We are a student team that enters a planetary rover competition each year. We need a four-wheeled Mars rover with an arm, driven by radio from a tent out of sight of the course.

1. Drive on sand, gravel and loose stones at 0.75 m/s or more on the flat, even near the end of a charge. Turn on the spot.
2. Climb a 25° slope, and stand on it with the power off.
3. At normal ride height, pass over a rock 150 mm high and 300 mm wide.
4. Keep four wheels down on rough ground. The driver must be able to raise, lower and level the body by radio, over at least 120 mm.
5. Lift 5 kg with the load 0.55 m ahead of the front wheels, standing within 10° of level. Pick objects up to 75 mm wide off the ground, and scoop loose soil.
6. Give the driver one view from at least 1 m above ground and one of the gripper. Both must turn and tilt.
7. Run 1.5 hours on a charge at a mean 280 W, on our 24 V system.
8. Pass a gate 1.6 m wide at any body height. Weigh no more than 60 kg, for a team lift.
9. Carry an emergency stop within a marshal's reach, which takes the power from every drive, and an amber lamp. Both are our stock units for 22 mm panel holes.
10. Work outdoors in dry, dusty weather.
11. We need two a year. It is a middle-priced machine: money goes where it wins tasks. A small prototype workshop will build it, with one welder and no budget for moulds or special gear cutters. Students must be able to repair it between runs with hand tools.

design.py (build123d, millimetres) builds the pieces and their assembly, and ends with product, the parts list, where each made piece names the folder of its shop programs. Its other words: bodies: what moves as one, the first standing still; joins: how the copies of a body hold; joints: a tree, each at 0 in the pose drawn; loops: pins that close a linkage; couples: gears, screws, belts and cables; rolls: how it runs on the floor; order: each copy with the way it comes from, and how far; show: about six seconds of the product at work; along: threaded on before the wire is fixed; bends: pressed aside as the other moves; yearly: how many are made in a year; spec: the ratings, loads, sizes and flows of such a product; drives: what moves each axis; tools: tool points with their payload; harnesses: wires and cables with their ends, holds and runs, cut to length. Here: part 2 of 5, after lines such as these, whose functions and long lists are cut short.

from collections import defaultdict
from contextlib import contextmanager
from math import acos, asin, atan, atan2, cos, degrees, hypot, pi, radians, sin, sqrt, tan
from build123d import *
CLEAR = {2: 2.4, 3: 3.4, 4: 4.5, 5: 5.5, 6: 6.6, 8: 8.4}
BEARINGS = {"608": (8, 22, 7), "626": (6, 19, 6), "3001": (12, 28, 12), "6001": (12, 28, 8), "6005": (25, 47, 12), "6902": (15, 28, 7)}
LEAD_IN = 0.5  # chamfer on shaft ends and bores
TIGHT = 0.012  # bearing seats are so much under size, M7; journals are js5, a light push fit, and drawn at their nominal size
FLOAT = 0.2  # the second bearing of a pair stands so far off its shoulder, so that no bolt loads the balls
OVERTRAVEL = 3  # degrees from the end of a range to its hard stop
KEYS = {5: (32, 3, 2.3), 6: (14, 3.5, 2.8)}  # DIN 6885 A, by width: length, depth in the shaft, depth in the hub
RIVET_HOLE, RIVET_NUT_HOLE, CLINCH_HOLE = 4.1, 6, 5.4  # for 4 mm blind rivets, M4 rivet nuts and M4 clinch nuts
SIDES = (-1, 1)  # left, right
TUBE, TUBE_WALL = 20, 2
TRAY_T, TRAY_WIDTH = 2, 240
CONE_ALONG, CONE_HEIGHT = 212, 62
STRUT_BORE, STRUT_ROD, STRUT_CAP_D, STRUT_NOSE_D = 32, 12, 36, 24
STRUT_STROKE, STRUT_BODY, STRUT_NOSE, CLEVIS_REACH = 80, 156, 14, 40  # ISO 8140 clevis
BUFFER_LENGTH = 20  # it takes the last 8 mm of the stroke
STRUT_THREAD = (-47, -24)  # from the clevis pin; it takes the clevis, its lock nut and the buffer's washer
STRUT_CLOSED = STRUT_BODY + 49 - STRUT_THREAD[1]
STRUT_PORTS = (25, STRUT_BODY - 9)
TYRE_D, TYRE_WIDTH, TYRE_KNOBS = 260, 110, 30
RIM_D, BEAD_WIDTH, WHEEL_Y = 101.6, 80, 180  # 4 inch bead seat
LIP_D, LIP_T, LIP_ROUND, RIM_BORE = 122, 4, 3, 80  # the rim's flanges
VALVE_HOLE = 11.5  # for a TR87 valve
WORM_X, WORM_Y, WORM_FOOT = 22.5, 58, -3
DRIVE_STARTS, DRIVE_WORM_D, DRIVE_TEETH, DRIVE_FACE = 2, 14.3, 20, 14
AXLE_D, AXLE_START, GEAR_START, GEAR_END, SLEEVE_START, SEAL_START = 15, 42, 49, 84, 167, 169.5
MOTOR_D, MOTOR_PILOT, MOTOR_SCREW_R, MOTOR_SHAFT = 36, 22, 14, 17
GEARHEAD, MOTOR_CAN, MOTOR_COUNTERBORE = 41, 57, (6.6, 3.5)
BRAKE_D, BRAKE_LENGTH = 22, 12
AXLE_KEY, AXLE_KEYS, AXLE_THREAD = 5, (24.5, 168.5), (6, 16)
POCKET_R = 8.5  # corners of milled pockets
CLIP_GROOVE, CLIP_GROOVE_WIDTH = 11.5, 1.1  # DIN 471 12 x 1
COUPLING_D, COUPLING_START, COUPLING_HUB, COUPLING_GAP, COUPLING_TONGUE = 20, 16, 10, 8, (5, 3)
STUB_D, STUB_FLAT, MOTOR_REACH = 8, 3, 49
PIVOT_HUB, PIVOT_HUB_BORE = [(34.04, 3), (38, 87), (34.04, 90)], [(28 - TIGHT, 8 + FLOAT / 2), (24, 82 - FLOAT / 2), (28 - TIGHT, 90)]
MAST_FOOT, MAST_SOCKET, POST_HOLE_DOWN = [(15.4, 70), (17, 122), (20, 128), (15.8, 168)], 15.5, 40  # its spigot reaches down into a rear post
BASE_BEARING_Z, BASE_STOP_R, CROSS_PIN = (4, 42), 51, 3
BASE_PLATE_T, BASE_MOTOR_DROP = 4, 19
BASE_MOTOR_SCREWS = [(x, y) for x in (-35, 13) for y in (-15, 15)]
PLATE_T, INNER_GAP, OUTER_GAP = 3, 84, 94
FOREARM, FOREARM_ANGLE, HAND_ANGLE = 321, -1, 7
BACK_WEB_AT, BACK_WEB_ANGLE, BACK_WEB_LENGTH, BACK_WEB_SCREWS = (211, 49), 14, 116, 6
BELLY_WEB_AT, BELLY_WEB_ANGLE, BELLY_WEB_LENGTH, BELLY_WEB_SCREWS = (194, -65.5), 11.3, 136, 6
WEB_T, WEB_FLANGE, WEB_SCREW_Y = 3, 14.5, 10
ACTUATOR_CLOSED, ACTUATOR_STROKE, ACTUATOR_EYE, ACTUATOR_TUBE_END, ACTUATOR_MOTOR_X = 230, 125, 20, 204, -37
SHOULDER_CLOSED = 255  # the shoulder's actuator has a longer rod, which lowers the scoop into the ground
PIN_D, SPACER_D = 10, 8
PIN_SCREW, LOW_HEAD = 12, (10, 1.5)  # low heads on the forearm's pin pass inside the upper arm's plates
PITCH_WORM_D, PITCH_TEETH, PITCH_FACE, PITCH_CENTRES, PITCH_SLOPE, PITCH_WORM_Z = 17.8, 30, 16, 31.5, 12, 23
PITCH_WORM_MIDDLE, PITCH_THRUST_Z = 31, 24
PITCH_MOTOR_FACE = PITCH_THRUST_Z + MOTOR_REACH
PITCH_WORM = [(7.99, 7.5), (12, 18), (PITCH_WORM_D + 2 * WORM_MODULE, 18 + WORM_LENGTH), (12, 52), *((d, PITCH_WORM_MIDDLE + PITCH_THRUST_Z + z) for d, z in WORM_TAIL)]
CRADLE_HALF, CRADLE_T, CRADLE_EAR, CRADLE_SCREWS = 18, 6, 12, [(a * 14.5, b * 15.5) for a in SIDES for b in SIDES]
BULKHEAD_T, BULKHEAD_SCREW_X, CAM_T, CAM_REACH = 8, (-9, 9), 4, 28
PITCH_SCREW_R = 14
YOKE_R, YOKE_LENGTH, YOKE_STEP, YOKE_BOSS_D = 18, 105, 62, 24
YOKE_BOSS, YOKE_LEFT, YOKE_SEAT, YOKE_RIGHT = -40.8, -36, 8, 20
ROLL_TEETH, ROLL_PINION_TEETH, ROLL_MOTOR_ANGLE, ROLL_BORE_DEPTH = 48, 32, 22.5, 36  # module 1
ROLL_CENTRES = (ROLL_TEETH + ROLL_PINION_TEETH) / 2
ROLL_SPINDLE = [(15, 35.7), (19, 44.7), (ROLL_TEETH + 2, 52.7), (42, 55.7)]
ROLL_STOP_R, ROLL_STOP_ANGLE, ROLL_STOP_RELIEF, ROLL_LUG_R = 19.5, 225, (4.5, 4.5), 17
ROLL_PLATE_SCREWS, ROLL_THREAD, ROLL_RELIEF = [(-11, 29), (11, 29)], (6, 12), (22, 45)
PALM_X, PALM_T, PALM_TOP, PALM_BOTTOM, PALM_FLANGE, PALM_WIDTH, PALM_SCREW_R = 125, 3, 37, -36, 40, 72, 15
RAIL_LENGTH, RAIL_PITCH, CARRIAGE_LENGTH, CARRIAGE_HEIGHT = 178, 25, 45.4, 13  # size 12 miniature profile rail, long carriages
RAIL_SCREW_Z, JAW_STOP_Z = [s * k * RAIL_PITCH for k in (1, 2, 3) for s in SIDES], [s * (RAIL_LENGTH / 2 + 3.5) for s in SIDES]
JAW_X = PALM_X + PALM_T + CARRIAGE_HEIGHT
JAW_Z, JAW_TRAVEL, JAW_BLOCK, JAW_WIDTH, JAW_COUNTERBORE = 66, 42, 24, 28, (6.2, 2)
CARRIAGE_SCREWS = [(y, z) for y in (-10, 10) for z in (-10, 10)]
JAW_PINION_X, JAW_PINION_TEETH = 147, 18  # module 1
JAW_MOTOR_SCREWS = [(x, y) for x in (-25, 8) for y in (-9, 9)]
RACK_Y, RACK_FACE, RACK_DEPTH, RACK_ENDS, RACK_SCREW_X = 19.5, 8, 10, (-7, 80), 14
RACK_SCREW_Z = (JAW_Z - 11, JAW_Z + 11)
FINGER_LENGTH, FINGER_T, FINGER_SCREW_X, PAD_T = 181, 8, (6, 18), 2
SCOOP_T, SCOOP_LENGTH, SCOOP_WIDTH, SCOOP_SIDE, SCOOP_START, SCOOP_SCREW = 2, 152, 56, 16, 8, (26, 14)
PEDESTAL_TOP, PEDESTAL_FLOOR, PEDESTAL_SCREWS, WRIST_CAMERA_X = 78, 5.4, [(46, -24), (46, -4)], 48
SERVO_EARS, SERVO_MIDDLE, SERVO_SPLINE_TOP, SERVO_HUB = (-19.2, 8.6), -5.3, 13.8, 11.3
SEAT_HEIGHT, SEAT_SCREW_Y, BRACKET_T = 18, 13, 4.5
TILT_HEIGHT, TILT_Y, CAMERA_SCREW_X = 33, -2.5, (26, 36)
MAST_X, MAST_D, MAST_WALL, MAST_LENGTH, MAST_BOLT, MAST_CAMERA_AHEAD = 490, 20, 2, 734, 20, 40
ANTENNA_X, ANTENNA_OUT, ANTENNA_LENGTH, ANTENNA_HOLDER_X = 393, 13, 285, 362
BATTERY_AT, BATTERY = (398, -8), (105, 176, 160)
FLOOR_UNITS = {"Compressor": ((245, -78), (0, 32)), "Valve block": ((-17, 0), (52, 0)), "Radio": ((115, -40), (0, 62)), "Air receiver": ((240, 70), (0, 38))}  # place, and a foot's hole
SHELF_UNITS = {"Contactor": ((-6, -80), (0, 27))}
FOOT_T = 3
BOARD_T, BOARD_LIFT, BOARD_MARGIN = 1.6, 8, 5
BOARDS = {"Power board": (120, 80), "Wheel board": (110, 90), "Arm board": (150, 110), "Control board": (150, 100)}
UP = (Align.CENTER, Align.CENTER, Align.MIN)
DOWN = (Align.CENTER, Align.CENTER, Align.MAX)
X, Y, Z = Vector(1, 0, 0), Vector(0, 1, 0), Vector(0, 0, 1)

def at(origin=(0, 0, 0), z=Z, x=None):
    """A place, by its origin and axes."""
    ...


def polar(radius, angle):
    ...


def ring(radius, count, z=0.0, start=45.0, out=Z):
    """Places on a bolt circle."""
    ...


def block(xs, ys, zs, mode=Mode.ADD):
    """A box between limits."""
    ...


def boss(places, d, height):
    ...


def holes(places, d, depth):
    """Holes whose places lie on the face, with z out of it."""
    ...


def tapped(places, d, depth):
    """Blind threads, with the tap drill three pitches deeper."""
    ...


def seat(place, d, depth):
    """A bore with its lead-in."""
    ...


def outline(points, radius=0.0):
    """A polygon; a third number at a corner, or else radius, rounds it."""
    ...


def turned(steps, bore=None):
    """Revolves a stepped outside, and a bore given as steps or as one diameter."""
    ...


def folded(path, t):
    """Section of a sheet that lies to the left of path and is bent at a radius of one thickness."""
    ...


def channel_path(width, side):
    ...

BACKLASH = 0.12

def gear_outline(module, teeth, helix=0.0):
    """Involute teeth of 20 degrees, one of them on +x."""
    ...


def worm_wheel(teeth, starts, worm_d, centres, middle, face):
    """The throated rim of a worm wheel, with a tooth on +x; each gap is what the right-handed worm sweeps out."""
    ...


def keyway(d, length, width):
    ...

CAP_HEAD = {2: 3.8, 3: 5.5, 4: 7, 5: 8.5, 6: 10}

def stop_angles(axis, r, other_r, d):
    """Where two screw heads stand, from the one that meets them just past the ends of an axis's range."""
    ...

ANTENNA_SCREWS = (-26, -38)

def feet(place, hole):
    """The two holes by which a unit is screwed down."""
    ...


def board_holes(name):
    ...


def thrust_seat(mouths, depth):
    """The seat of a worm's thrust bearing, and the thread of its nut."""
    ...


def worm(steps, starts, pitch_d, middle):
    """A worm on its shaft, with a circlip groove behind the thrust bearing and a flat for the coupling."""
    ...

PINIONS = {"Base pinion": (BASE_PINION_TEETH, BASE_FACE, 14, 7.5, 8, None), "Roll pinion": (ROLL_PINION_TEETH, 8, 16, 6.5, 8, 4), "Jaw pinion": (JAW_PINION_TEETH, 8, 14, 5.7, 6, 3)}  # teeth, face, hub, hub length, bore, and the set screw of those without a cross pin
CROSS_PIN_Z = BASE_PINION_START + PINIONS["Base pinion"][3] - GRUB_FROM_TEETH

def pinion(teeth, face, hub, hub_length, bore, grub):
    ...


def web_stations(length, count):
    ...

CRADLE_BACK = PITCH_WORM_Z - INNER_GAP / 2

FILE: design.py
def web(length, count, notch=0):
    """A channel between two side plates; the notch lets an actuator through."""
    with BuildPart() as channel:
        extrude(folded(channel_path(OUTER_GAP if notch else INNER_GAP, WEB_FLANGE), WEB_T), length / 2, both=True)
        half = channel.part.bounding_box().max.X
        holes([at((s * half, WEB_SCREW_Y, z), X * s) for s in SIDES for z in web_stations(length, count)], 3, WEB_T)
        if notch:
            extrude(Plane.XZ * outline([(-24, length / 2 - notch), (24, length / 2 - notch), (24, length), (-24, length)], 12), WEB_T, both=True, mode=Mode.SUBTRACT)
    return channel.part


def make_back_web():
    return web(BACK_WEB_LENGTH, BACK_WEB_SCREWS, notch=30)


def make_belly_web():
    return web(BELLY_WEB_LENGTH, BELLY_WEB_SCREWS)


def make_pivot_hub():
    with BuildPart() as hub:
        turned(PIVOT_HUB, PIVOT_HUB_BORE)
    return hub.part


RODS = {  # diameter, length, thread at both ends, its depth
    "Long spacer": (SPACER_D, OUTER_GAP, 4, 10),
    "Short spacer": (SPACER_D, INNER_GAP, 4, 10),
    "Long pin": (PIN_D, OUTER_GAP, 6, 11),
    "Short pin": (PIN_D, INNER_GAP, 6, 11),
    "Pivot shaft": (11.99, OUTER_GAP - 2 * FLOAT, 8, 15),  # short, so that its bolts clamp shims, inner rings and sleeve
    "Wrist shaft": (11.95, INNER_GAP, 8, 15),
}
SLEEVES = {  # outside, bore, length
    "Long sleeve": (14, 10.2, (OUTER_GAP - ACTUATOR_EYE) / 2 - 0.2),
    "Short sleeve": (14, 10.2, (INNER_GAP - ACTUATOR_EYE) / 2 - 0.2),
    "Roll sleeve": (19, 15.2, ROLL_BORE_DEPTH - 14),
    "Base sleeve": (30, 26, BASE_BEARING_Z[1] - BASE_BEARING_Z[0] - BEARINGS["6005"][2]),
    "Pivot sleeve": (16, 12.2, PIVOT_HUB[-1][1] - 2 * BEARINGS["6001"][2]),
}


def tapped_rod(d, length, thread, depth):
    with BuildPart() as rod:
        turned([(d, length)])
        tapped([at(z=-Z), Pos(0, 0, length)], thread, depth)
    return rod.part


def sleeve(outside, bore, length):
    with BuildPart() as tube:
        boss([(0, 0, 0)], outside, length)
        holes([(0, 0, length)], bore, length)
    return tube.part


def make_long_spacer():
    return tapped_rod(*RODS["Long spacer"])


def make_short_spacer():
    return tapped_rod(*RODS["Short spacer"])


def make_long_pin():
    return tapped_rod(*RODS["Long pin"])


def make_short_pin():
    return tapped_rod(*RODS["Short pin"])


def make_pivot_shaft():
    return tapped_rod(*RODS["Pivot shaft"])


def make_wrist_shaft():
    return tapped_rod(*RODS["Wrist shaft"])


def make_long_sleeve():
    return sleeve(*SLEEVES["Long sleeve"])


def make_short_sleeve():
    return sleeve(*SLEEVES["Short sleeve"])


def make_roll_sleeve():
    return sleeve(*SLEEVES["Roll sleeve"])


def make_base_sleeve():
    return sleeve(*SLEEVES["Base sleeve"])


def make_pivot_sleeve():
    return sleeve(*SLEEVES["Pivot sleeve"])


# ======== Wrist and hand

CRADLE_FRONT, CRADLE_GAP, CRADLE_REAR = -PITCH_WORM_MIDDLE - 3, (-22, 22), PITCH_MOTOR_FACE - BULKHEAD_T
CRADLE_BORES = [(23, CRADLE_REAR - CRADLE_GAP[0] + 1), (BEARINGS["608"][1] - TIGHT, CRADLE_REAR + PITCH_WORM_MIDDLE), (16, CRADLE_REAR + PITCH_WORM_MIDDLE + 1)]  # diameter, depth
CRADLE_OUTLINE = [
    (-14, CRADLE_FRONT), (CRADLE_HALF, CRADLE_FRONT), (CRADLE_HALF, -16, 6.5), *((PITCH_CENTRES + CRADLE_EAR, s * 10, 10) for s in SIDES), (CRADLE_HALF, 16, 6.5),
    (CRADLE_HALF, CRADLE_REAR), (-CRADLE_HALF, CRADLE_REAR), (-CRADLE_HALF, 18, 3), (-14, 8, 10),
]
CRADLE_FLOOR, CRADLE_TOP, CRADLE_FRONT_TOP = CRADLE_BACK + CRADLE_T, 19, 14
CAM_ANGLE = 90 - PITCH_SLOPE  # on the yoke


def make_worm_cradle():
    """Its ear rides on the wrist shaft, which sets the centre distance and takes the worm's thrust."""
    mouth = [(0, 0, CRADLE_REAR)]
    with BuildPart() as cradle:
        extrude(Plane.XZ.offset(-CRADLE_TOP) * outline(CRADLE_OUTLINE), CRADLE_TOP - CRADLE_BACK)
        block((-50, 50), (CRADLE_FLOOR, CRADLE_TOP), CRADLE_GAP, Mode.SUBTRACT)
        block((-50, 50), (CRADLE_FRONT_TOP, CRADLE_TOP), (CRADLE_FRONT, 0), Mode.SUBTRACT)
        thrust_seat(mouth, CRADLE_REAR - PITCH_THRUST_Z)
        for d, depth in CRADLE_BORES:
            holes(mouth, d, depth)
        seat(at((PITCH_CENTRES, CRADLE_BACK, 0), -Y), 12, CRADLE_T)
        tapped([(*p, CRADLE_REAR) for p in CRADLE_SCREWS], 3, 9)
    return cradle.part


def make_motor_bulkhead():
    """Carries the pitch motor, and ties the cradle to both forearm plates."""
    left = CRADLE_BACK + INNER_GAP
    with BuildPart() as plate:
        extrude(outline([(-CRADLE_HALF, CRADLE_BACK), (CRADLE_HALF, CRADLE_BACK), (CRADLE_HALF, 22, 10), (14, left), (-14, left), (-CRADLE_HALF, 22, 10)]), BULKHEAD_T)
        holes([(0, 0, BULKHEAD_T)], MOTOR_PILOT, BULKHEAD_T)
        holes([*ring(MOTOR_SCREW_R, 2, BULKHEAD_T, 90), *(Pos(*p, BULKHEAD_T) for p in CRADLE_SCREWS)], CLEAR[3], BULKHEAD_T)
        holes(ring(MOTOR_SCREW_R, 2, 0, 90, -Z), *MOTOR_COUNTERBORE)
        tapped([at((x, y, BULKHEAD_T / 2), Y * s) for s, y in zip(SIDES, (CRADLE_BACK, left)) for x in BULKHEAD_SCREW_X], 4, 8)
    return plate.part


def make_stop_cam():
    """Its tab lies along x, and lands on the cradle just past each end of the wrist's pitch."""
    half = PITCH_CENTRES - CRADLE_HALF
    flank = [Vector(x, half).rotate(Axis.Z, -OVERTRAVEL) for x in (0, CAM_REACH)]
    with BuildPart() as cam:
        boss([(0, 0, 0)], 2 * YOKE_R, CAM_T)
        extrude(outline([(p.X, s * p.Y, r) for s in SIDES for p, r in [*zip(flank, (0, 1.5))][::s]]), CAM_T)
        holes([(0, 0, CAM_T)], 13, CAM_T)
        holes(ring(PITCH_SCREW_R, 4, CAM_T, 45 - CAM_ANGLE), CLEAR[4], CAM_T)
    return cam.part


def make_pitch_worm():
    return worm(PITCH_WORM, 1, PITCH_WORM_D, PITCH_WORM_MIDDLE)


YOKE_OUTLINE = [(-YOKE_R, -YOKE_R, 17), (YOKE_LENGTH, -YOKE_R), (YOKE_LENGTH, YOKE_R), (-YOKE_R, YOKE_R, 17)]
YOKE_POCKET, YOKE_POCKET_FLOOR = [(22, -11), (58, -11), (58, 11), (22, 11)], -30
ROLL_FACE = at((YOKE_LENGTH, 0, 0), X, -Y)  # z along the roll axis, x down, y to the left
ROLL_MOTOR = Rot(0, 0, ROLL_MOTOR_ANGLE) * Pos(ROLL_CENTRES, 0, 0)
ROLL_STOP = polar(ROLL_STOP_R, ROLL_STOP_ANGLE)
ROLL_LUGS = [polar(ROLL_LUG_R, ROLL_STOP_ANGLE + angle) for angle in stop_angles("wrist roll", ROLL_STOP_R, ROLL_LUG_R, 4)]


def make_wrist_yoke():
    with BuildPart() as yoke:
        extrude(Plane.XY.offset(YOKE_LEFT) * outline(YOKE_OUTLINE), YOKE_RIGHT - YOKE_LEFT)
        block((-YOKE_R, YOKE_STEP), (-YOKE_R, YOKE_R), (YOKE_SEAT, YOKE_RIGHT), Mode.SUBTRACT)
        boss([(0, 0, YOKE_BOSS)], YOKE_BOSS_D, YOKE_LEFT - YOKE_BOSS)
        extrude(Plane.XY.offset(YOKE_POCKET_FLOOR) * outline(YOKE_POCKET, POCKET_R), YOKE_SEAT - YOKE_POCKET_FLOOR, mode=Mode.SUBTRACT)
        seat(at((0, 0, YOKE_BOSS), -Z), 14, YOKE_SEAT - YOKE_BOSS)
        tapped(ring(PITCH_SCREW_R, 4, YOKE_SEAT), 4, 10.5)
        seat(ROLL_FACE, 28 - TIGHT, ROLL_BORE_DEPTH)
        holes([ROLL_FACE], *ROLL_RELIEF)
        tapped([ROLL_FACE * Pos(p) for p in ROLL_PLATE_SCREWS], 4, 9)
        holes([ROLL_FACE * Pos(ROLL_STOP)], *ROLL_STOP_RELIEF)
        holes([at((x, YOKE_R, z), Y) for x, z in PEDESTAL_SCREWS], 4, 7)
    return yoke.part


def make_roll_plate():
    motor = ROLL_MOTOR.position
    with BuildPart() as plate:
        extrude(outline([(-YOKE_R, -YOKE_RIGHT), (YOKE_R, -YOKE_RIGHT), (YOKE_R + 4, motor.Y - 19), (motor.X + 19, motor.Y - 19, 18), (motor.X + 19, -YOKE_LEFT, 18), (-YOKE_R, -YOKE_LEFT)], 2), PLATE_T)
        holes([(0, 0, PLATE_T)], 24, PLATE_T)
        holes([ROLL_MOTOR * Pos(0, 0, PLATE_T)], MOTOR_PILOT, PLATE_T)
        holes([ROLL_MOTOR * p for p in ring(MOTOR_SCREW_R, 4, PLATE_T)], CLEAR[3], PLATE_T)
        holes([(*p, PLATE_T) for p in ROLL_PLATE_SCREWS], CLEAR[4], PLATE_T)
        holes([(*ROLL_STOP, PLATE_T)], 4, PLATE_T)
    return plate.part


def make_roll_spindle():
    start, end, length = (z for _, z in ROLL_SPINDLE[1:])
    with BuildPart() as spindle:
        turned([ROLL_SPINDLE[0], (ROLL_SPINDLE[1][0], end)])
        extrude(Pos(0, 0, start) * gear_outline(1, ROLL_TEETH), end - start)
        boss([(0, 0, end)], ROLL_SPINDLE[-1][0], length - end)
        holes([*ring(PALM_SCREW_R, 4, length), *(Pos(*p, length) for p in ROLL_LUGS)], 4, length - start)
        tapped([at(z=-Z)], *ROLL_THREAD)
    return spindle.part


def make_roll_pinion():
    return pinion(*PINIONS["Roll pinion"])


def make_jaw_pinion():
    return pinion(*PINIONS["Jaw pinion"])


SCOOP_SEAT = Pos(PALM_X, PALM_BOTTOM, 0) * Rot(0, 0, -HAND_ANGLE)
PALM_PATH = [(PALM_X + PALM_FLANGE, PALM_TOP), (PALM_X, PALM_TOP), (PALM_X, PALM_BOTTOM), tuple((SCOOP_SEAT * Pos(PALM_FLANGE, 0)).position)[:2]]
PALM_FACE = at((PALM_X + PALM_T, 0, 0), X, Z)
JAW_MOTOR = at((JAW_PINION_X, PALM_TOP, 0), -Y, Z)


def make_palm():
    with BuildPart() as palm:
        extrude(folded(PALM_PATH, PALM_T), PALM_WIDTH / 2, both=True)
        with BuildSketch(Plane(PALM_FACE)):
            RectangleRounded(RAIL_LENGTH + 18, 30, 4)
        extrude(amount=-PALM_T)
        holes([PALM_FACE * p for p in ring(PALM_SCREW_R, 4)], CLEAR[4], PALM_T)
        holes([PALM_FACE * Pos(z, 0) for z in RAIL_SCREW_Z + JAW_STOP_Z], 3, PALM_T)
        holes([JAW_MOTOR * at(z=-Z)], 11, PALM_T)
        holes([JAW_MOTOR * at(p, -Z) for p in JAW_MOTOR_SCREWS], CLEAR[3], PALM_T)
        holes([SCOOP_SEAT * at((SCOOP_SCREW[0], 0, s * SCOOP_SCREW[1]), -Y) for s in SIDES], 3, PALM_T)
    return palm.part


RACK_MIDDLE = JAW_PINION_X - JAW_X
JAW_OUTLINES = {  # the left block reaches back over the rail to the rear rack
    1: [(0, -14), (JAW_BLOCK, -14), (JAW_BLOCK, RACK_Y), (RACK_MIDDLE + 10.5, RACK_Y), (RACK_MIDDLE + 7, RACK_Y - 1), (0, RACK_Y - 1)],
    -1: [(0, -14), (JAW_BLOCK, -14), (JAW_BLOCK, RACK_Y - 1), (RACK_MIDDLE - 7, RACK_Y - 1), (RACK_MIDDLE - 10.5, RACK_Y), (-12, RACK_Y), (-12, 14.5), (0, 14.5)],
}


def jaw_block(side):
    with BuildPart() as jaw:
        extrude(outline(JAW_OUTLINES[side]), JAW_WIDTH / 2, both=True)
        holes([at((JAW_BLOCK, *p), X) for p in CARRIAGE_SCREWS], CLEAR[3], JAW_BLOCK)
        holes([at((JAW_BLOCK, *p), X) for p in CARRIAGE_SCREWS], *JAW_COUNTERBORE)
        holes([(x, 0, JAW_WIDTH / 2) for x in FINGER_SCREW_X], CLEAR[4], JAW_WIDTH)
        tapped([at((RACK_MIDDLE + side * RACK_SCREW_X, RACK_Y, side * (z - JAW_Z)), Y) for z in RACK_SCREW_Z], 3, 4.8)
    return jaw.part


def make_left_jaw_block():
    return jaw_block(-1)


def make_right_jaw_block():
    return jaw_block(1)


RACK_GAPS = range(-1, 18)


def make_jaw_rack():
    """The pinion's axis is y; the teeth point toward it."""
    line = JAW_PINION_TEETH / 2
    root, tip = (pi / 4 + BACKLASH / 2 + rise * tan(radians(20)) for rise in (-1.25, 1))
    with BuildPart() as rack:
        block((line - 1, line - 1 + RACK_DEPTH), (0, RACK_FACE), RACK_ENDS)
        with BuildSketch(Plane.XZ):
            with Locations(*[(line, k * pi) for k in RACK_GAPS]):
                Polygon((-1, -tip), (1.25, -root), (1.25, root), (-1, tip), align=None)
        extrude(amount=-RACK_FACE, mode=Mode.SUBTRACT)
        holes([at((RACK_SCREW_X, RACK_FACE, z), Y) for z in RACK_SCREW_Z], CLEAR[3], RACK_FACE)
    return rack.part


def make_finger():
    with BuildPart() as finger:
        extrude(outline([(0.5, -9), (40, -9, 30), (FINGER_LENGTH - 22, 0, 3), (FINGER_LENGTH - 18, 7, 3), (FINGER_LENGTH, 9), (FINGER_LENGTH, 16), (0.5, 16)], 1.5), FINGER_T / 2, both=True)
        holes([(x, 0, FINGER_T / 2) for x in FINGER_SCREW_X], 4, FINGER_T)
    return finger.part


def make_finger_pad():
    with BuildPart() as pad:
        extrude(outline([(-80, 2), (-24, 2), (-20, 9), (-1, 10), (-1, 15), (-80, 15)], 1), PAD_T / 2, both=True)
    return pad.part


def make_sample_scoop():
    with BuildPart() as scoop:
        extrude(folded(channel_path(SCOOP_WIDTH, SCOOP_SIDE), SCOOP_T), SCOOP_LENGTH)
        holes([at((s * SCOOP_SCREW[1], SCOOP_T, SCOOP_SCREW[0] - SCOOP_START), Y) for s in SIDES], CLEAR[3], SCOOP_T)
    return scoop.part


WRIST_CAMERA = at((WRIST_CAMERA_X, PEDESTAL_TOP, 0), Y, X)
SEAT_SCREWS = [(-SERVO_MIDDLE, s * SEAT_SCREW_Y) for s in SIDES]


def make_camera_pedestal():
    with BuildPart() as pedestal:
        extrude(outline([(22, YOKE_R), (74, YOKE_R), (74, PEDESTAL_TOP, 2), (33, PEDESTAL_TOP, 2), (22, 36)]), -YOKE_LEFT, both=True)
        extrude(Plane.YZ * outline([(YOKE_R, 4), (36, 4), (70, 38), (YOKE_R, 38)]), 80, mode=Mode.SUBTRACT)  # clears the worm cradle
        holes([at((x, PEDESTAL_TOP, z), Y) for x, z in PEDESTAL_SCREWS], 8.5, PEDESTAL_TOP - YOKE_R - PEDESTAL_FLOOR)
        holes([at((x, YOKE_R + PEDESTAL_FLOOR, z), Y) for x, z in PEDESTAL_SCREWS], CLEAR[4], PEDESTAL_FLOOR)
        holes([WRIST_CAMERA * Pos(p) for p in SEAT_SCREWS], 2.3, 9)
    return pedestal.part


# ======== Camera heads, mast and antenna

PAN_SERVO = at((0, 0, SEAT_HEIGHT), Z, -X)
TILT_SERVO = at((0, TILT_Y, TILT_HEIGHT), Y, Z)  # on the pan bracket


def servo_pocket(place, depth):
    """Room for a micro servo's case, and pilot holes for its ears."""
    with Locations(place * Pos(SERVO_MIDDLE, 0, 0)):
        Box(23.4, 12.8, depth, align=DOWN, mode=Mode.SUBTRACT)
    holes([place * Pos(x, 0, 0) for x in SERVO_EARS], 1.7, 5)


def make_servo_seat():
    with BuildPart() as base:
        block((-13, 23.6), (-17, 17), (0, 3))
        block((-13, 23.6), (-8.5, 8.5), (0, SEAT_HEIGHT))
        servo_pocket(PAN_SERVO, SEAT_HEIGHT)
        block((-14, 0), (-4.5, 4.5), (3, 10), Mode.SUBTRACT)  # the servo's lead
        block((-14, 0), (3.5, 6.4), (3, SEAT_HEIGHT), Mode.SUBTRACT)
        holes([(*p, 3) for p in SEAT_SCREWS], CLEAR[3], 3)
    return base.part


def spline_socket():
    """The servo's 21-tooth spline bites into it, and an M2 screw clamps it; the teeth are left off"""
    holes([at(z=-Z)], 4.74, SERVO_SPLINE_TOP - SERVO_HUB)
    holes([(0, 0, BRACKET_T)], CLEAR[2], BRACKET_T)


def make_pan_bracket():
    with BuildPart() as bracket:
        boss([(0, 0, 0)], 25, BRACKET_T)
        extrude(Plane.XZ.offset(-TILT_Y) * outline([(-9.5, 1), (9.5, 1), (9.5, TILT_HEIGHT + 13, 5), (-9.5, TILT_HEIGHT + 13, 5)]), 5)
        for xs, half, mode in (((-13.5, -9.5), 4, Mode.ADD), ((-11.5, -9.5), 2, Mode.SUBTRACT)):  # a bridge for a cable tie
            block(xs, (TILT_Y - 5, TILT_Y), (TILT_HEIGHT - half, TILT_HEIGHT + half), mode)
        servo_pocket(TILT_SERVO, 5)
        spline_socket()
    return bracket.part


def make_camera_arm():
    with BuildPart() as arm:
        extrude(outline([(-6, -6), (42, -7), (42, 7), (-6, 6)], 5), BRACKET_T)
        spline_socket()
        holes([(x, 0, BRACKET_T) for x in CAMERA_SCREW_X], CLEAR[2], BRACKET_T)
    return arm.part


def make_mast_foot():
    with BuildPart() as foot:
        turned(MAST_FOOT)
        holes([at((MAST_D / 2, 0, MAST_FOOT[2][1] + MAST_BOLT), X)], CLEAR[4], MAST_D)
        holes([at((MAST_D / 2, 0, MAST_FOOT[0][1] - TUBE - POST_HOLE_DOWN), X)], 5, MAST_D)
    return foot.part


def make_mast():
    with BuildPart() as mast:
        add(sleeve(MAST_D, MAST_D - 2 * MAST_WALL, MAST_LENGTH))
        holes([at((MAST_D / 2, 0, MAST_BOLT), X)], CLEAR[4], MAST_D)
    return mast.part


MAST_CAMERA = at((-MAST_CAMERA_AHEAD, 0, 0), -Z, -X)


def make_mast_plate():
    with BuildPart() as plate:
        extrude(outline([(-72, -19), (14, -19), (14, 19), (-72, 19)], 6), PLATE_T)
        holes([MAST_CAMERA * Pos(p) for p in SEAT_SCREWS], 3, PLATE_T)
    return plate.part


def make_antenna_holder():
    """A ribbed sleeve round the antenna's SMA end, on a foot; z points out from the rail."""
    with BuildPart() as holder:
        block((-44, 18), (-7, 7), (0, 4))
        boss([at((-18, 0, ANTENNA_OUT), X)], 19, 36)
        boss([at((x, 0, ANTENNA_OUT), X) for x in (-18, -4, 10)], 23, 8)
        holes([at((18, 0, ANTENNA_OUT), X)], 13.2, 36)
        holes([(x, 0, 4) for x in ANTENNA_SCREWS], CLEAR[4], 4)
    return holder.part


# ======== Circuit boards


def bare_board(name):
    with BuildPart() as board:
        with BuildSketch():
            Rectangle(*BOARDS[name])
        extrude(amount=BOARD_T)
        holes([(*p, BOARD_T) for p in board_holes(name)], 3.2, BOARD_T)
    return board.part


def make_power_board():
    return bare_board("Power board")


def make_wheel_board():
    return bare_board("Wheel board")


def make_arm_board():
    return bare_board("Arm board")


def make_control_board():
    return bare_board("Control board")


# ======== Bought: standard parts

KEY_AF = {2: 1.5, 3: 2.5, 4: 3, 5: 4, 6: 5, 8: 6}
HEX_AF = {3: 5.5, 4: 7, 5: 8, 6: 10, 8: 13}


def hexagon(across, start, height, mode=Mode.ADD):
    with BuildSketch(Plane.XY.offset(start)) as flats:
        RegularPolygon(across / 2, 6, major_radius=False)
    extrude(flats.sketch, height, mode=mode)


def make_cap_screw(d, length):
    with BuildPart() as screw:
        boss([(0, 0, -length)], d, length)
        boss([(0, 0, 0)], CAP_HEAD[d], d)
        hexagon(KEY_AF[d], d / 2, d, Mode.SUBTRACT)
    return screw.part


STOP_SCREW = 12


def make_stop_screw():
    with BuildPart() as screw:
        boss([(0, 0, -STOP_SCREW)], 5, STOP_SCREW)
        boss([(0, 0, 0)], CAP_HEAD[5], 3.5)
        hexagon(3, 1, 3, Mode.SUBTRACT)
    return screw.part


def make_low_head_screw():
    with BuildPart() as screw:
        boss([(0, 0, -PIN_SCREW)], 6, PIN_SCREW)
        boss([(0, 0, 0)], *LOW_HEAD)
        chamfer(screw.edges().sort_by(Axis.Z)[-1], LEAD_IN)
        hexagon(3, LOW_HEAD[1] - 2.5, 2.5, Mode.SUBTRACT)
    return screw.part


def make_button_screw(d, length):
    with BuildPart() as screw:
        with BuildSketch(Plane.XZ):
            with BuildLine():
                Polyline((0.4 * d, 0.55 * d), (0, 0.55 * d), (0, -length), (d / 2, -length), (d / 2, 0), (0.93 * d, 0), (0.93 * d, 0.08 * d))
                RadiusArc((0.93 * d, 0.08 * d), (0.4 * d, 0.55 * d), -d)
            make_face()
        revolve(axis=Axis.Z)
        hexagon(0.62 * d, 0.2 * d, d, Mode.SUBTRACT)
    return screw.part


def make_hex_bolt(d, length):
    with BuildPart() as bolt:
        boss([(0, 0, -length)], d, length)
        hexagon(HEX_AF[d], 0, {6: 4, 8: 5.3}[d])
    return bolt.part


def make_set_screw(d, length):
    with BuildPart() as screw:
        boss([(0, 0, -length)], d, length)
        hexagon(d / 2, -1.5, 1.5, Mode.SUBTRACT)
    return screw.part


def make_tapping_screw(d, length):
    with BuildPart() as screw:
        revolve(Plane.XZ * outline([(0, -length), (0.1 * d, -length), (d / 2, 0.8 * d - length), (d / 2, 0), (0.95 * d, 0), (0.95 * d, 0.8 * d, 0.4 * d), (0, 0.8 * d)]), Axis.Z)
    return screw.part


def nut(d, across, height, collar=0.0):
    with BuildPart() as body:
        hexagon(across, 0, height)
        if collar:
            boss([(0, 0, height)], 0.92 * across, collar)
        holes([(0, 0, height + collar)], d, height + collar)
    return body.part


def make_lock_nut(d):
    return nut(d, HEX_AF[d], *{3: (2.4, 1.5), 4: (3.2, 1.8), 5: (4.7, 1.5), 6: (5.2, 1.8), 8: (6.8, 2.4)}[d])


def make_jam_nut():
    return nut(6, HEX_AF[6], 3)


def make_panel_nut():
    return nut(22, 26, 4)


def make_inner_ring(number):
    bore, outside, width = BEARINGS[number]
    return sleeve(bore + 0.32 * (outside - bore), bore, width)


def make_outer_ring(number):
    bore, outside, width = BEARINGS[number]
    with BuildPart() as race:
        turned([(outside, width)])
        holes([(0, 0, width)], bore + 0.32 * (outside - bore) + 0.1, width)
    return race.part


def make_key(width):
    with BuildPart() as key:
        with BuildSketch():
            SlotOverall(KEYS[width][0], width)
        extrude(amount=width)
    return key.part


def make_cross_pin():
    length = PINIONS["Base pinion"][2]
    with BuildPart() as pin:
        add(Pos(0, 0, -length / 2) * sleeve(CROSS_PIN, 1.8, length))
        block((0, CROSS_PIN), (-0.15, 0.15), (-length, length), Mode.SUBTRACT)
    return pin.part


def make_circlip():
    with BuildPart() as clip:
        boss([(0, 0.35, 0)], 14.4, 1)
        block((-5, 5), (-7.5, -3.5), (0, 1))
        holes([(0, 0, 1)], CLIP_GROOVE, 1)
        block((-1.65, 1.65), (-9, 0), (0, 1), Mode.SUBTRACT)
        holes([(s * 3.35, -6.2, 1) for s in SIDES], 1.7, 1)
    return clip.part


def make_grease_nipple():
    with BuildPart() as nipple:
        revolve(Plane.XZ * outline([(0, -5.5), (2.4, -5.5), (3, -4.9), (3, 3), (2.45, 4.4), (2.45, 5.8), (3.25, 6.8), (3.25, 7.9), (1.6, 10.5), (0, 10.5)]), Axis.Z)
        with BuildSketch():
            RegularPolygon(3.5, 6, major_radius=False, rotation=30)
        extrude(amount=3)
        holes([(0, 0, 10.5)], 2, 0.5)
        with Locations((0, 0, 9.6)):
            Sphere(0.9)  # the ball that closes it
        holes([(0, 0, 3)], 2.5, 8.5)
    return nipple.part


WASHERS = {4: (9, 4.3, 0.8), 10: (20, 10.5, 2)}  # ISO 7089


def make_washer(d):
    return sleeve(*WASHERS[d])


def make_hub_washer():
    return sleeve(22, 6.6, 2)


def make_spindle_washer():
    return sleeve(24, 8.4, 2)


def make_roll_washer():
    return sleeve(18, 6.4, 1.6)


def make_pivot_shim():
    return sleeve(17, 12.1, (OUTER_GAP - PIVOT_HUB[-1][1]) / 2)


def make_board_spacer():
    return sleeve(6, 3.2, BOARD_LIFT)


def make_motor_spacer():
    return sleeve(8, 4.3, BASE_MOTOR_DROP)


def make_axle_seal():
    with BuildPart() as seal:
        revolve(Plane.XZ * outline([(13, 0), (13, 4), (10.5, 4), (10, 1.5), (10, 0.8), (11, 0.8), (11.3, 3), (12.2, 3), (12.2, 0)]), Axis.Z)
    return seal.part


def make_wrist_bush():
    with BuildPart() as bush:
        boss([(0, 0, -11)], 14, 11)
        boss([(0, 0, 0)], 20, 1)
        holes([(0, 0, 1)], 12, 12)
    return bush.part


def make_coupling_hub():
    """Its D-bore drives; the set screw only keeps it in place."""
    width, height = COUPLING_TONGUE
    with BuildPart() as hub:
        boss([(0, 0, 0)], COUPLING_D, COUPLING_HUB + height)
        for s in SIDES:
            block((-COUPLING_D, COUPLING_D), (s * width / 2, s * COUPLING_D), (COUPLING_HUB, COUPLING_HUB + height), Mode.SUBTRACT)
        with BuildSketch():
            Circle(STUB_D / 2)
            with Locations((STUB_FLAT + STUB_D / 2, 0)):
                Rectangle(STUB_D, STUB_D, mode=Mode.SUBTRACT)
        extrude(amount=COUPLING_HUB + height, mode=Mode.SUBTRACT)
        holes([at((COUPLING_D / 2, 0, COUPLING_HUB / 2), X)], 4, COUPLING_D / 2)
    return hub.part


def make_coupling_disc():
    """Its middle is the origin; it floats between the hubs."""
    width, height = COUPLING_TONGUE
    half, slot = COUPLING_GAP / 2, (-width / 2 - 0.01, width / 2 + 0.01)
    with BuildPart() as disc:
        add(Pos(0, 0, 0.1 - half) * sleeve(COUPLING_D, 9.5, COUPLING_GAP - 0.2))
        block((-COUPLING_D, COUPLING_D), slot, (-half, height + 0.2 - half), Mode.SUBTRACT)
        block(slot, (-COUPLING_D, COUPLING_D), (half - height - 0.2, half), Mode.SUBTRACT)
    return disc.part


def make_drive_worm_gear():
    middle, length = WORM_Y - GEAR_START, GEAR_END - GEAR_START
    with BuildPart() as gear:
        worm_wheel(DRIVE_TEETH, DRIVE_STARTS, DRIVE_WORM_D, WORM_X, middle, DRIVE_FACE)
        boss([(0, 0, 0)], 19, middle)
        boss([(0, 0, middle)], 25, length - middle)
        seat(Pos(0, 0, length), AXLE_D, length)
        keyway(AXLE_D, length, AXLE_KEY)
    return gear.part


PITCH_GEAR_START = YOKE_SEAT + CAM_T

def make_pitch_worm_gear():
    middle, length = PITCH_WORM_Z - PITCH_GEAR_START, INNER_GAP / 2 - CRADLE_T - PITCH_GEAR_START - 0.2
    with BuildPart() as gear:
        worm_wheel(PITCH_TEETH, 1, PITCH_WORM_D, PITCH_CENTRES, middle, PITCH_FACE)
        boss([(0, 0, 0)], 2 * YOKE_R, middle)
        boss([(0, 0, middle)], 18, length - middle)
        seat(Pos(0, 0, length), 12, length)
        seat(at(z=-Z), 12, middle)
        holes(ring(PITCH_SCREW_R, 4, length), CLEAR[4], length)
    return gear.part


ROD_END_D = 6  # bore in the ball (H7)
ROD_END_TH = 6  # thread
ROD_END_PITCH = 1  # thread pitch
ROD_END_B = 9  # ball width
ROD_END_C = 6.75  # eye width
ROD_END_HEAD = 20  # eye diameter
ROD_END_BALL = 12.7  # ball diameter
ROD_END_H = 36  # ball's centre to the end of the stud
ROD_END_TL = 22  # thread length


def make_rod_end_body():
    with BuildPart() as body:
        with Locations(Location((0, 0, 0), (90, 0, 0))):
            Cylinder(ROD_END_HEAD / 2, ROD_END_C)
        fillet(body.edges().filter_by(GeomType.CIRCLE), ROD_END_C * 0.15)
        with BuildSketch(Plane.XZ):  # half of the neck and stud, turned about z
            with BuildLine():
                Polyline((0, -ROD_END_BALL / 4 - ROD_END_HEAD / 4), (ROD_END_TH * 0.58, -ROD_END_BALL / 4 - ROD_END_HEAD / 4), (ROD_END_TH * 0.56, -ROD_END_HEAD / 2 - ROD_END_PITCH), (ROD_END_TH / 2, ROD_END_TL - ROD_END_H), (ROD_END_TH / 2, ROD_END_PITCH - ROD_END_H), (ROD_END_TH / 2 - ROD_END_PITCH * 0.7, -ROD_END_H), (0, -ROD_END_H), close=True)
            make_face()
        revolve(axis=Axis.Z)
        with Locations(Location((0, ROD_END_C / 2, 0), (90, 0, 0)), Location((0, -ROD_END_C / 2, 0), (90, 0, 0))):
            Cylinder(ROD_END_BALL * 0.35 + ROD_END_HEAD * 0.15, ROD_END_C * 0.1, mode=Mode.SUBTRACT)  # the race lies a little below the eye's faces
        Sphere(ROD_END_BALL / 2 + 0.03, mode=Mode.SUBTRACT)
    return body.part


def make_rod_end_ball():
    with BuildPart() as ball:
        Sphere(ROD_END_BALL / 2)
        Box(ROD_END_BALL, ROD_END_B, ROD_END_BALL, mode=Mode.INTERSECT)
        with Locations(Location((0, 0, 0), (90, 0, 0))):
            Cylinder(ROD_END_D / 2, ROD_END_B, mode=Mode.SUBTRACT)
    return ball.part


# ======== Bought: running gear


def make_tyre():
    """Its beads are 2 % under the rim's size."""
    rim, bead, side, crown, step = RIM_D / 2, BEAD_WIDTH / 2, TYRE_WIDTH / 2, TYRE_D / 2, 360 / TYRE_KNOBS
    skin = [(rim - 1.1, bead), (LIP_D / 2 + 0.1, bead, LIP_ROUND), (rim + 12, bead + 9), (rim + 19, side - 3), (rim + 20, side - 1), (rim + 23, side - 1.5), (crown - 32, side + 0.5, 50), (crown - 10, side - 9, 14), (crown - 6, 14, 60)]
    air = [(rim + 3, bead - 6), (crown - 34, side - 5, 30), (crown - 15, side - 13, 10), (crown - 11, 14)]
    knobs = [  # section, and its place in the pitch
        ([(crown - 9, 11), (crown - 0.5, 11), (crown - 2, 27), (crown - 11, 27)], 0.5),
        ([(crown - 11, 31), (crown - 2.5, 31), (crown - 6, 45), (crown - 15, 42)], 0),
        ([(crown - 17, 44), (crown - 9, 48), (crown - 20, side), (crown - 25, 49)], 0.5),
    ]
    rows = [([(crown - 8, -7), (crown, -7), (crown, 7), (crown - 8, 7)], 0)] + [([(r, s * z) for r, z in section], phase) for section, phase in knobs for s in SIDES]
    with BuildPart() as tyre:
        for half, mode in ((skin, Mode.ADD), (air, Mode.SUBTRACT)):
            revolve(Plane.XZ * outline(half + [(p[0], -p[1], *p[2:]) for p in half[::-1]]), Axis.Z, mode=mode)
        lugs = [(revolve(Plane.XZ * outline(section), Axis.Z, 0.66 * step, mode=Mode.PRIVATE), phase) for section, phase in rows]
        add([Rot(0, 0, (k + phase - 0.33) * step) * lug for lug, phase in lugs for k in range(TYRE_KNOBS)])
    return tyre.part


def make_valve_foot():
    """Rubber, at its free size; it fills the rim's hole."""
    with BuildPart() as foot:
        boss([(0, 0, -8)], VALVE_HOLE + 0.5, 8)
    return foot.part


def make_valve_stem():
    """It points along x, out of the rim's open inner side."""
    with BuildPart() as stem:
        boss([(0, 0, -22)], 9, 14)
        boss([at((0, 0, -17.5), X)], 7.7, 30)
    return stem.part


def make_bump_cone():
    """A rebound stop: the upper wishbone closes on it as the leg drops."""
    with BuildPart() as cone:
        revolve(Plane.XZ * outline([(0, -12), (3, -12), (3, 0), (21, 0), (21, 6), (13, CONE_HEIGHT, 3), (0, CONE_HEIGHT)]), Axis.Z)
    return cone.part


def make_strut_caps():
    """The rear pin is the origin and lies along x; the rod points to +z and the ports to +x."""
    with BuildPart() as caps:
        extrude(Plane.YZ * outline([(-11, -11, 10), (11, -11, 10), (11, 16), (-11, 16)]), 8, both=True)
        boss([(0, 0, z - 9) for z in STRUT_PORTS], STRUT_CAP_D, 18)
        boss([(0, 0, STRUT_BODY)], STRUT_NOSE_D, STRUT_NOSE)
        holes([at((8, 0, 0), X)], 8.1, 16)
        holes([(0, 0, STRUT_BODY + STRUT_NOSE)], STRUT_ROD + 0.1, STRUT_NOSE + 18)
        holes([at((STRUT_CAP_D / 2, 0, z), X) for z in STRUT_PORTS], 9.73, 7)  # G1/8
    return caps.part


def make_strut_barrel():
    with BuildPart() as barrel:
        with Locations((0, 0, STRUT_PORTS[0] + 9)):
            add(sleeve(STRUT_BORE + 1.6, STRUT_BORE, STRUT_PORTS[1] - STRUT_PORTS[0] - 18))
    return barrel.part


def make_strut_rod():
    """The clevis pin is the origin."""
    piston = STRUT_PORTS[0] + 9 - STRUT_CLOSED
    with BuildPart() as rod:
        boss([(0, 0, piston)], STRUT_BORE - 0.1, STRUT_PORTS[1] - STRUT_PORTS[0] - 18 - STRUT_STROKE)
        boss([(0, 0, piston)], STRUT_ROD, STRUT_THREAD[0] - piston)
        boss([(0, 0, piston)], 10, STRUT_THREAD[1] - piston)
    return rod.part


def make_strut_buffer():
    """The bump stop, on the cylinder's nose."""
    return sleeve(STRUT_NOSE_D, STRUT_ROD + 0.5, BUFFER_LENGTH)


def make_rod_nut():
    with BuildPart() as nut:
        hexagon(16, 0, 5)
        holes([(0, 0, 5)], 10, 5)
    return nut.part


def make_strut_clevis():
    with BuildPart() as clevis:
        extrude(Plane.YZ * outline([(-10, -26), (10, -26), (10, 12, 7), (-10, 12, 7)]), 10, both=True)
        boss([(0, 0, -CLEVIS_REACH)], 18, 14)
        block((-5.1, 5.1), (-11, 11), (-20, 13), Mode.SUBTRACT)
        holes([at((10, 0, 0), X), at((0, 0, -CLEVIS_REACH), -Z)], PIN_D, 20)
    return clevis.part


def make_clevis_pin():
    with BuildPart() as pin:
        for start, d, length in ((10, 14, 2), (-10.1, 9.95, 20.1), (-11.15, 8, 1.05), (-14, 9.95, 2.85)):
            boss([(0, 0, start)], d, length)
    return pin.part


def make_clevis_clip():
    with BuildPart() as clip:
        add(sleeve(16, 8, 1))
        block((0, 9), (-3.3, 3.3), (0, 1), Mode.SUBTRACT)
    return clip.part


ELBOW_MOUTH = (21, 0, 14)


def make_air_elbow():
    with BuildPart() as elbow:
        boss([(0, 0, -6)], 9.73, 6)
        hexagon(13, 0, 5)
        boss([(0, 0, 5)], 12.8, 16)
        boss([at((0, 0, ELBOW_MOUTH[2]), X)], 12, ELBOW_MOUTH[0])
        holes([at((0, 0, -6), -Z)], 4.4, 23)
        holes([at(ELBOW_MOUTH, X)], 4.2, ELBOW_MOUTH[0])
        add(Pos(0, 0, 19.5) * sleeve(9, 7.5, 2), mode=Mode.SUBTRACT)  # round the release button, which lies flush
    return elbow.part


def gearhead(length):
    """A 36 mm planetary gearhead; its face lies on z = 0 and its shaft points to +z."""
    boss([(0, 0, -length)], MOTOR_D, length)
    boss([(0, 0, 0)], MOTOR_PILOT - 0.05, 2)
    holes([(0, 0, 2)], 8.05, 14)
    holes(ring(MOTOR_SCREW_R, 4, start=0), 3, 6)


def make_wheel_gearhead():
    with BuildPart() as head:
        gearhead(GEARHEAD)
        boss([(0, 0, -GEARHEAD - 6)], MOTOR_D, 6)
        boss([(0, 0, -GEARHEAD - 32)], MOTOR_D + 2.5, 26)  # flux ring
        holes([(0, 0, -GEARHEAD)], MOTOR_D - 1, 32)
    return head.part


MOTOR_END, TAG_Y = -GEARHEAD - MOTOR_CAN, 14.5


def make_wheel_motor():
    """A spring closes the brake on its rear shaft whenever the brake's coil is without current."""
    with BuildPart() as motor:
        boss([(0, 0, MOTOR_END)], MOTOR_D - 1, MOTOR_CAN)
        fillet(motor.edges().sort_by(Axis.Z)[0], 2)
        boss([(0, 0, MOTOR_END - BRAKE_LENGTH)], BRAKE_D, BRAKE_LENGTH)
        fillet(motor.edges().sort_by(Axis.Z)[0], 2)
        with Locations((0, 0, MOTOR_END + 13)):
            with PolarLocations(MOTOR_D / 2, 4):
                Box(7, 9, 11, mode=Mode.SUBTRACT)  # cooling slots
        for s in SIDES:
            block((-2.4, 2.4), (s * TAG_Y - 0.4, s * TAG_Y + 0.4), (MOTOR_END - 6, MOTOR_END))
    return motor.part


def flat_shaft(d, length, flat):
    with BuildPart() as shaft:
        boss([(0, 0, -12)], d - 0.02, length + 12)
        chamfer(shaft.edges().sort_by(Axis.Z)[-1], LEAD_IN)
        block((flat, d), (-d, d), (3, length), Mode.SUBTRACT)
    return shaft.part


def make_wheel_motor_shaft():
    return flat_shaft(STUB_D, MOTOR_SHAFT, STUB_FLAT)


def make_filter_sleeve():
    """Keeps dust out of a wheel motor's cooling slots."""
    return sleeve(MOTOR_D + 2, MOTOR_D - 1, 20)


# ======== Bought: arm drives

WRIST_MOTOR_LENGTH = 105


def make_pitch_motor():
    with BuildPart() as motor:
        gearhead(44)
        boss([(0, 0, -94)], MOTOR_D - 1.5, 50)
        boss([(0, 0, -WRIST_MOTOR_LENGTH)], 31, 11)  # encoder cap
    return motor.part


def make_roll_motor():
    return make_pitch_motor()


def make_pitch_motor_shaft():
    return flat_shaft(STUB_D, MOTOR_SHAFT, STUB_FLAT)


def make_roll_motor_shaft():
    return flat_shaft(STUB_D, MOTOR_SHAFT, STUB_FLAT)


def worm_gearbox(size, end, shaft, bush, screws, thread):
    with BuildPart() as box:
        block((end - size[0], end), (-size[1] / 2, size[1] / 2), (-size[2], 0))
        fillet(box.edges().filter_by(Axis.Z), 3)
        boss([(0, 0, 0)], bush, 1)
        holes([(0, 0, 1)], shaft + 0.05, 13)
        holes(screws, thread, 6)
    return box.part


def motor_can(start, d, length):
    with BuildPart() as can:
        boss([at(start, -X)], d, length)
        fillet(can.edges().sort_by(Axis.X)[0], 1.5)
    return can.part


def make_base_gearbox():
    return worm_gearbox((58, 40, 33), 18, 8, 13, BASE_MOTOR_SCREWS, 4)


def make_base_motor():
    return motor_can((-40, 0, -16.5), 31.5, 62)


def make_base_motor_shaft():
    with BuildPart() as shaft:
        add(flat_shaft(8, 15, 3))
        holes([at((0, 4, CROSS_PIN_Z), Y)], CROSS_PIN, 8)
    return shaft.part


def make_gripper_gearbox():
    return worm_gearbox((46, 32, 25), 14.5, 6, 10, JAW_MOTOR_SCREWS, 3)


def make_gripper_motor():
    return motor_can((-31.5, 0, -12.6), 24.4, 31)


def make_gripper_motor_shaft():
    return flat_shaft(6, 14, 2.5)


ACTUATOR_LEAD = (-21, 17.5, 44)  # a gland on either side


def actuator_tube(start, length, grow=0.0):
    extrude(Plane.XY.offset(start) * outline([(-18 - grow, -14 - grow, 4), (16 + grow, -14 - grow, 11), (16 + grow, 14 + grow, 11), (-18 - grow, 14 + grow, 4)]), length)


def make_actuator():
    """The rear pin is the origin and lies along y; the rod points to +z, and the motor lies at -x."""
    with BuildPart() as housing:
        with BuildSketch(Plane.XY.offset(14)):
            with Locations((ACTUATOR_MOTOR_X / 2, 0)):
                SlotCenterToCenter(-ACTUATOR_MOTOR_X, 40)
        extrude(amount=30)
        fillet(housing.edges().group_by(Axis.Z)[0], 3)
        extrude(Plane.XZ * outline([(-10, -10, 9), (10, -10, 9), (10, 15), (-10, 15)]), ACTUATOR_EYE / 2, both=True)
        boss([(ACTUATOR_MOTOR_X, 0, 44)], 36, 56)
        fillet(housing.edges().sort_by(Axis.Z)[-1], 2)
        boss([(ACTUATOR_MOTOR_X, 0, 100)], 12, 2)
        boss([(ACTUATOR_MOTOR_X, s * 12, 100) for s in SIDES], 5.5, 1.8)  # the motor's tie screws
        add(Pos(ACTUATOR_MOTOR_X, 0, 94) * sleeve(37, 35, 0.6), mode=Mode.SUBTRACT)  # the seam of its end shield
        actuator_tube(44, ACTUATOR_TUBE_END - 54)
        holes([(0, 0, ACTUATOR_TUBE_END)], ACTUATOR_EYE + 0.1, ACTUATOR_TUBE_END - 44)
        holes([at((0, ACTUATOR_EYE / 2, 0), Y)], PIN_D + 0.1, ACTUATOR_EYE)
    return housing.part


def make_actuator_cap():
    with BuildPart() as cap:
        actuator_tube(ACTUATOR_TUBE_END - 10, 10, 1)
        chamfer(cap.edges().group_by(Axis.Z)[-1], 2)
        holes([(0, 0, ACTUATOR_TUBE_END)], ACTUATOR_EYE + 0.1, 10)
    return cap.part


def actuator_rod(closed):
    """The front pin is the origin."""
    with BuildPart() as rod:
        boss([(0, 0, 44 - closed)], ACTUATOR_EYE, closed - 33)
        chamfer(rod.edges().sort_by(Axis.Z)[-1], 2)
        holes([at((0, ACTUATOR_EYE / 2, 0), Y)], PIN_D + 0.1, ACTUATOR_EYE)
    return rod.part


def make_actuator_rod():
    return actuator_rod(ACTUATOR_CLOSED)


def make_long_actuator():
    return make_actuator()


def make_long_actuator_cap():
    return make_actuator_cap()


def make_long_actuator_rod():
    return actuator_rod(SHOULDER_CLOSED)


def make_gripper_rail():
    with BuildPart() as rail:
        block((-RAIL_LENGTH / 2, RAIL_LENGTH / 2), (-6, 6), (0, 8))
        for s in SIDES:
            block((-RAIL_LENGTH, RAIL_LENGTH), (s * 5, s * 7), (4.5, 6.5), Mode.SUBTRACT)
        for d, depth in ((3.5, 8), (6, 4.5)):
            holes([(x, 0, 8) for x in (0, *RAIL_SCREW_Z)], d, depth)
    return rail.part


def make_gripper_carriage():
    with BuildPart() as carriage:
        ends = (-CARRIAGE_LENGTH / 2, CARRIAGE_LENGTH / 2)
        block(ends, (-13.5, 13.5), (3, CARRIAGE_HEIGHT))
        block(ends, (-6.05, 6.05), (0, 8.05), Mode.SUBTRACT)
        for s in SIDES:
            block(ends, (s * 5.05, s * 7), (4.55, 6.45))
        holes([(z, y, CARRIAGE_HEIGHT) for y, z in CARRIAGE_SCREWS], 3, 3.5)
    return carriage.part


SERVO_LEAD, CAMERA_LEAD = (6.1, 0, -11.9), (24, -13, -13)


def make_servo_case():
    with BuildPart() as case:
        block((SERVO_MIDDLE - 11.4, SERVO_MIDDLE + 11.4), (-6.1, 6.1), (-15.9, 6.8))
        block((SERVO_MIDDLE - 16.15, SERVO_MIDDLE + 16.15), (-6.1, 6.1), (0, 2.5))
        boss([(0, 0, 6.8)], 11.6, 4)
        boss([(-6.6, 0, 6.8)], 5.6, 4)
        holes([(0, 0, 10.8)], 4.9, 4)
        holes([(x, 0, 2.5) for x in SERVO_EARS], 2.3, 2.5)
    return case.part


def make_servo_output():
    with BuildPart() as output:
        boss([(0, 0, 6.8)], 4.8, SERVO_SPLINE_TOP - 6.8)
        holes([(0, 0, SERVO_SPLINE_TOP)], 2, 4)
    return output.part


def make_camera():
    """Looks along +x; its side lies on z = 0, against the camera arm."""
    with BuildPart() as camera:
        block((20, 42), (-13, 13), (-26, 0))
        block((42, 56), (-14, 14), (-30, 4))  # lens hood
        fillet(camera.edges().filter_by(Axis.X), 4)
        block((48, 56), (-11, 11), (-27, 1), Mode.SUBTRACT)
        boss([at((48, 0, -13), X)], 14, 6)
        holes([(x, 0, 0) for x in CAMERA_SCREW_X], 2, 4.5)
    return camera.part


# ======== Bought: equipment


def unit_foot(hole, width):
    """The flange by which a unit is screwed down."""
    length, across = (2 * h + 12 if h else width for h in hole)
    block((-length / 2, length / 2), (-across / 2, across / 2), (0, FOOT_T))
    holes([(*p, FOOT_T) for p in feet((0, 0), hole)], CLEAR[4], FOOT_T)


def make_battery():
    with BuildPart() as battery:
        Box(*BATTERY, align=UP)
        fillet(battery.edges(), 4)
    return battery.part


PUMP_OUTLET = (30, 30, 92)


def make_compressor():
    with BuildPart() as pump:
        unit_foot(FLOOR_UNITS["Compressor"][1], 90)
        block((5, 55), (-23, 23), (FOOT_T, 62))
        boss([at((5, 0, 36), -X)], 44, 72)
        boss([(30, 0, 62)], 28, 38)
        with Locations((30, 0, 62)):
            with PolarLocations(16, 12):
                Box(10, 2, 38, align=UP)  # cooling fins
        boss([(30, 0, 100)], 42, 6)
        boss([at(PUMP_OUTLET, -Y)], 12, 20)
    return pump.part


RECEIVER_INLET, RECEIVER_OUTLET, RECEIVER_VENT = (25, 0, 80), (-87, 0, 36), (-25, 0, 80)


def make_air_receiver():
    with BuildPart() as tank:
        boss([at((-75, 0, RECEIVER_OUTLET[2]), X)], 63, 150)
        fillet(tank.edges().filter_by(GeomType.CIRCLE), 18)
        unit_foot(FLOOR_UNITS["Air receiver"][1], 60)
        block((-30, 30), (-14, 14), (FOOT_T, 12))
        boss([at(RECEIVER_INLET, -Z), at(RECEIVER_OUTLET, X), at(RECEIVER_VENT, -Z)], 12, 15)
        boss([RECEIVER_VENT], 16, 6)  # the hand vent's knob
    return tank.part


VALVE_X = {("front", -1): -30, ("front", 1): -12, ("rear", -1): 12, ("rear", 1): 30}  # a valve for each leg, with both its ports on that leg's side
VALVE_PORT_Y, VALVE_PORT_Z, VALVE_INLET = 52, (11, 25), (56, 28, 22)


def make_valve_block():
    with BuildPart() as valves:
        unit_foot(FLOOR_UNITS["Valve block"][1], 60)
        block((-44, 44), (-40, 40), (FOOT_T, 34))
        for (_, side), x in VALVE_X.items():
            block((x - 8, x + 8), (-62, 62), (34, 66))
            boss([at((x, 0, z), Y * side) for z in VALVE_PORT_Z], 12, VALVE_PORT_Y)
        boss([at((VALVE_INLET[0], y, VALVE_INLET[2]), -X) for y in (VALVE_INLET[1], -14, -VALVE_INLET[1])], 12, 12)  # the inlet, and two exhaust throttles
    return valves.part


def make_radio():
    with BuildPart() as radio:
        block((-40, 40), (-54, 54), (FOOT_T, 56))
        fillet(radio.edges().filter_by(Axis.Z), 5)
        unit_foot(FLOOR_UNITS["Radio"][1], 50)
    return radio.part


CONTACTOR_TOP, STUD_Y = 52, 13


def make_contactor():
    with BuildPart() as contactor:
        unit_foot(SHELF_UNITS["Contactor"][1], 24)
        boss([(0, 0, 0)], 42, CONTACTOR_TOP)
        block((-18, 18), (-1, 1), (CONTACTOR_TOP, CONTACTOR_TOP + 10))
        boss([(0, s * STUD_Y, CONTACTOR_TOP) for s in SIDES], 5, 10)
    return contactor.part


def make_stop_button():
    with BuildPart() as body:
        boss([(0, 0, 0)], 29.5, 11)
        boss([(0, 0, -13)], 22, 13)
        block((-9, 9), (-5, 5), (-36, -13))
    return body.part


def make_stop_button_head():
    with BuildPart() as head:
        revolve(Plane.XZ * outline([(0, 11), (10, 11), (10, 20), (20, 20), (20, 36, 8), (0, 39)]), Axis.Z)
    return head.part


def make_lamp():
    with BuildPart() as base:
        boss([(0, 0, 0)], 44, 14)
        boss([(0, 0, -10)], 22, 10)
    return base.part


def make_lamp_lens():
    with BuildPart() as lens:
        revolve(Plane.XZ * outline([(0, 14), (23, 14), (23, 19), (22, 20), (21, 42, 9), (0, 44)]), Axis.Z)
        boss(ring(21, 20, 19), 2.6, 14)  # ribs
    return lens.part


def make_antenna():
    """The knuckle is the origin; the SMA end points to -x."""
    with BuildPart() as antenna:
        revolve(Plane.XZ * outline([(0, -9), (7, -9, 3), (7, 40), (6, 190), (4, 230), (3.5, ANTENNA_LENGTH - 6, 2), (0, ANTENNA_LENGTH - 6)]), Axis.Z)
        boss([at(z=-X)], 13, ANTENNA_X - ANTENNA_HOLDER_X + 18)
    return antenna.part


def make_blind_rivet():
    """As set, with its mandrel."""
    grip = TRAY_T + TUBE_WALL
    with BuildPart() as rivet:
        revolve(Plane.XZ * outline([(0, 1.7), (2.4, 1.7), (4.2, 0.6), (4.2, 0), (2, 0), (2, -grip), (2.9, -grip), (2.2, -grip - 4), (0, -grip - 4)]), Axis.Z)
    return rivet.part


RIVET_NUT_THREAD = (-6, -10.5)


def make_rivet_nut():
    """Its small head lies flush in a countersink; the collar that folds out behind the wall is left off"""
    r, (neck, end) = RIVET_NUT_HOLE / 2, RIVET_NUT_THREAD
    with BuildPart() as nut:
        revolve(Plane.XZ * outline([(2.35, 0), (r + LEAD_IN, 0), (r, -LEAD_IN), (r, end), (2, end), (2, neck), (2.35, neck)]), Axis.Z)
    return nut.part


def make_clinch_nut():
    with BuildPart() as nut:
        boss([(0, 0, 0)], 7.9, 2)
        boss([(0, 0, -0.9)], CLINCH_HOLE, 0.9)
        holes([(0, 0, 2)], 4, 2.9)
    return nut.part
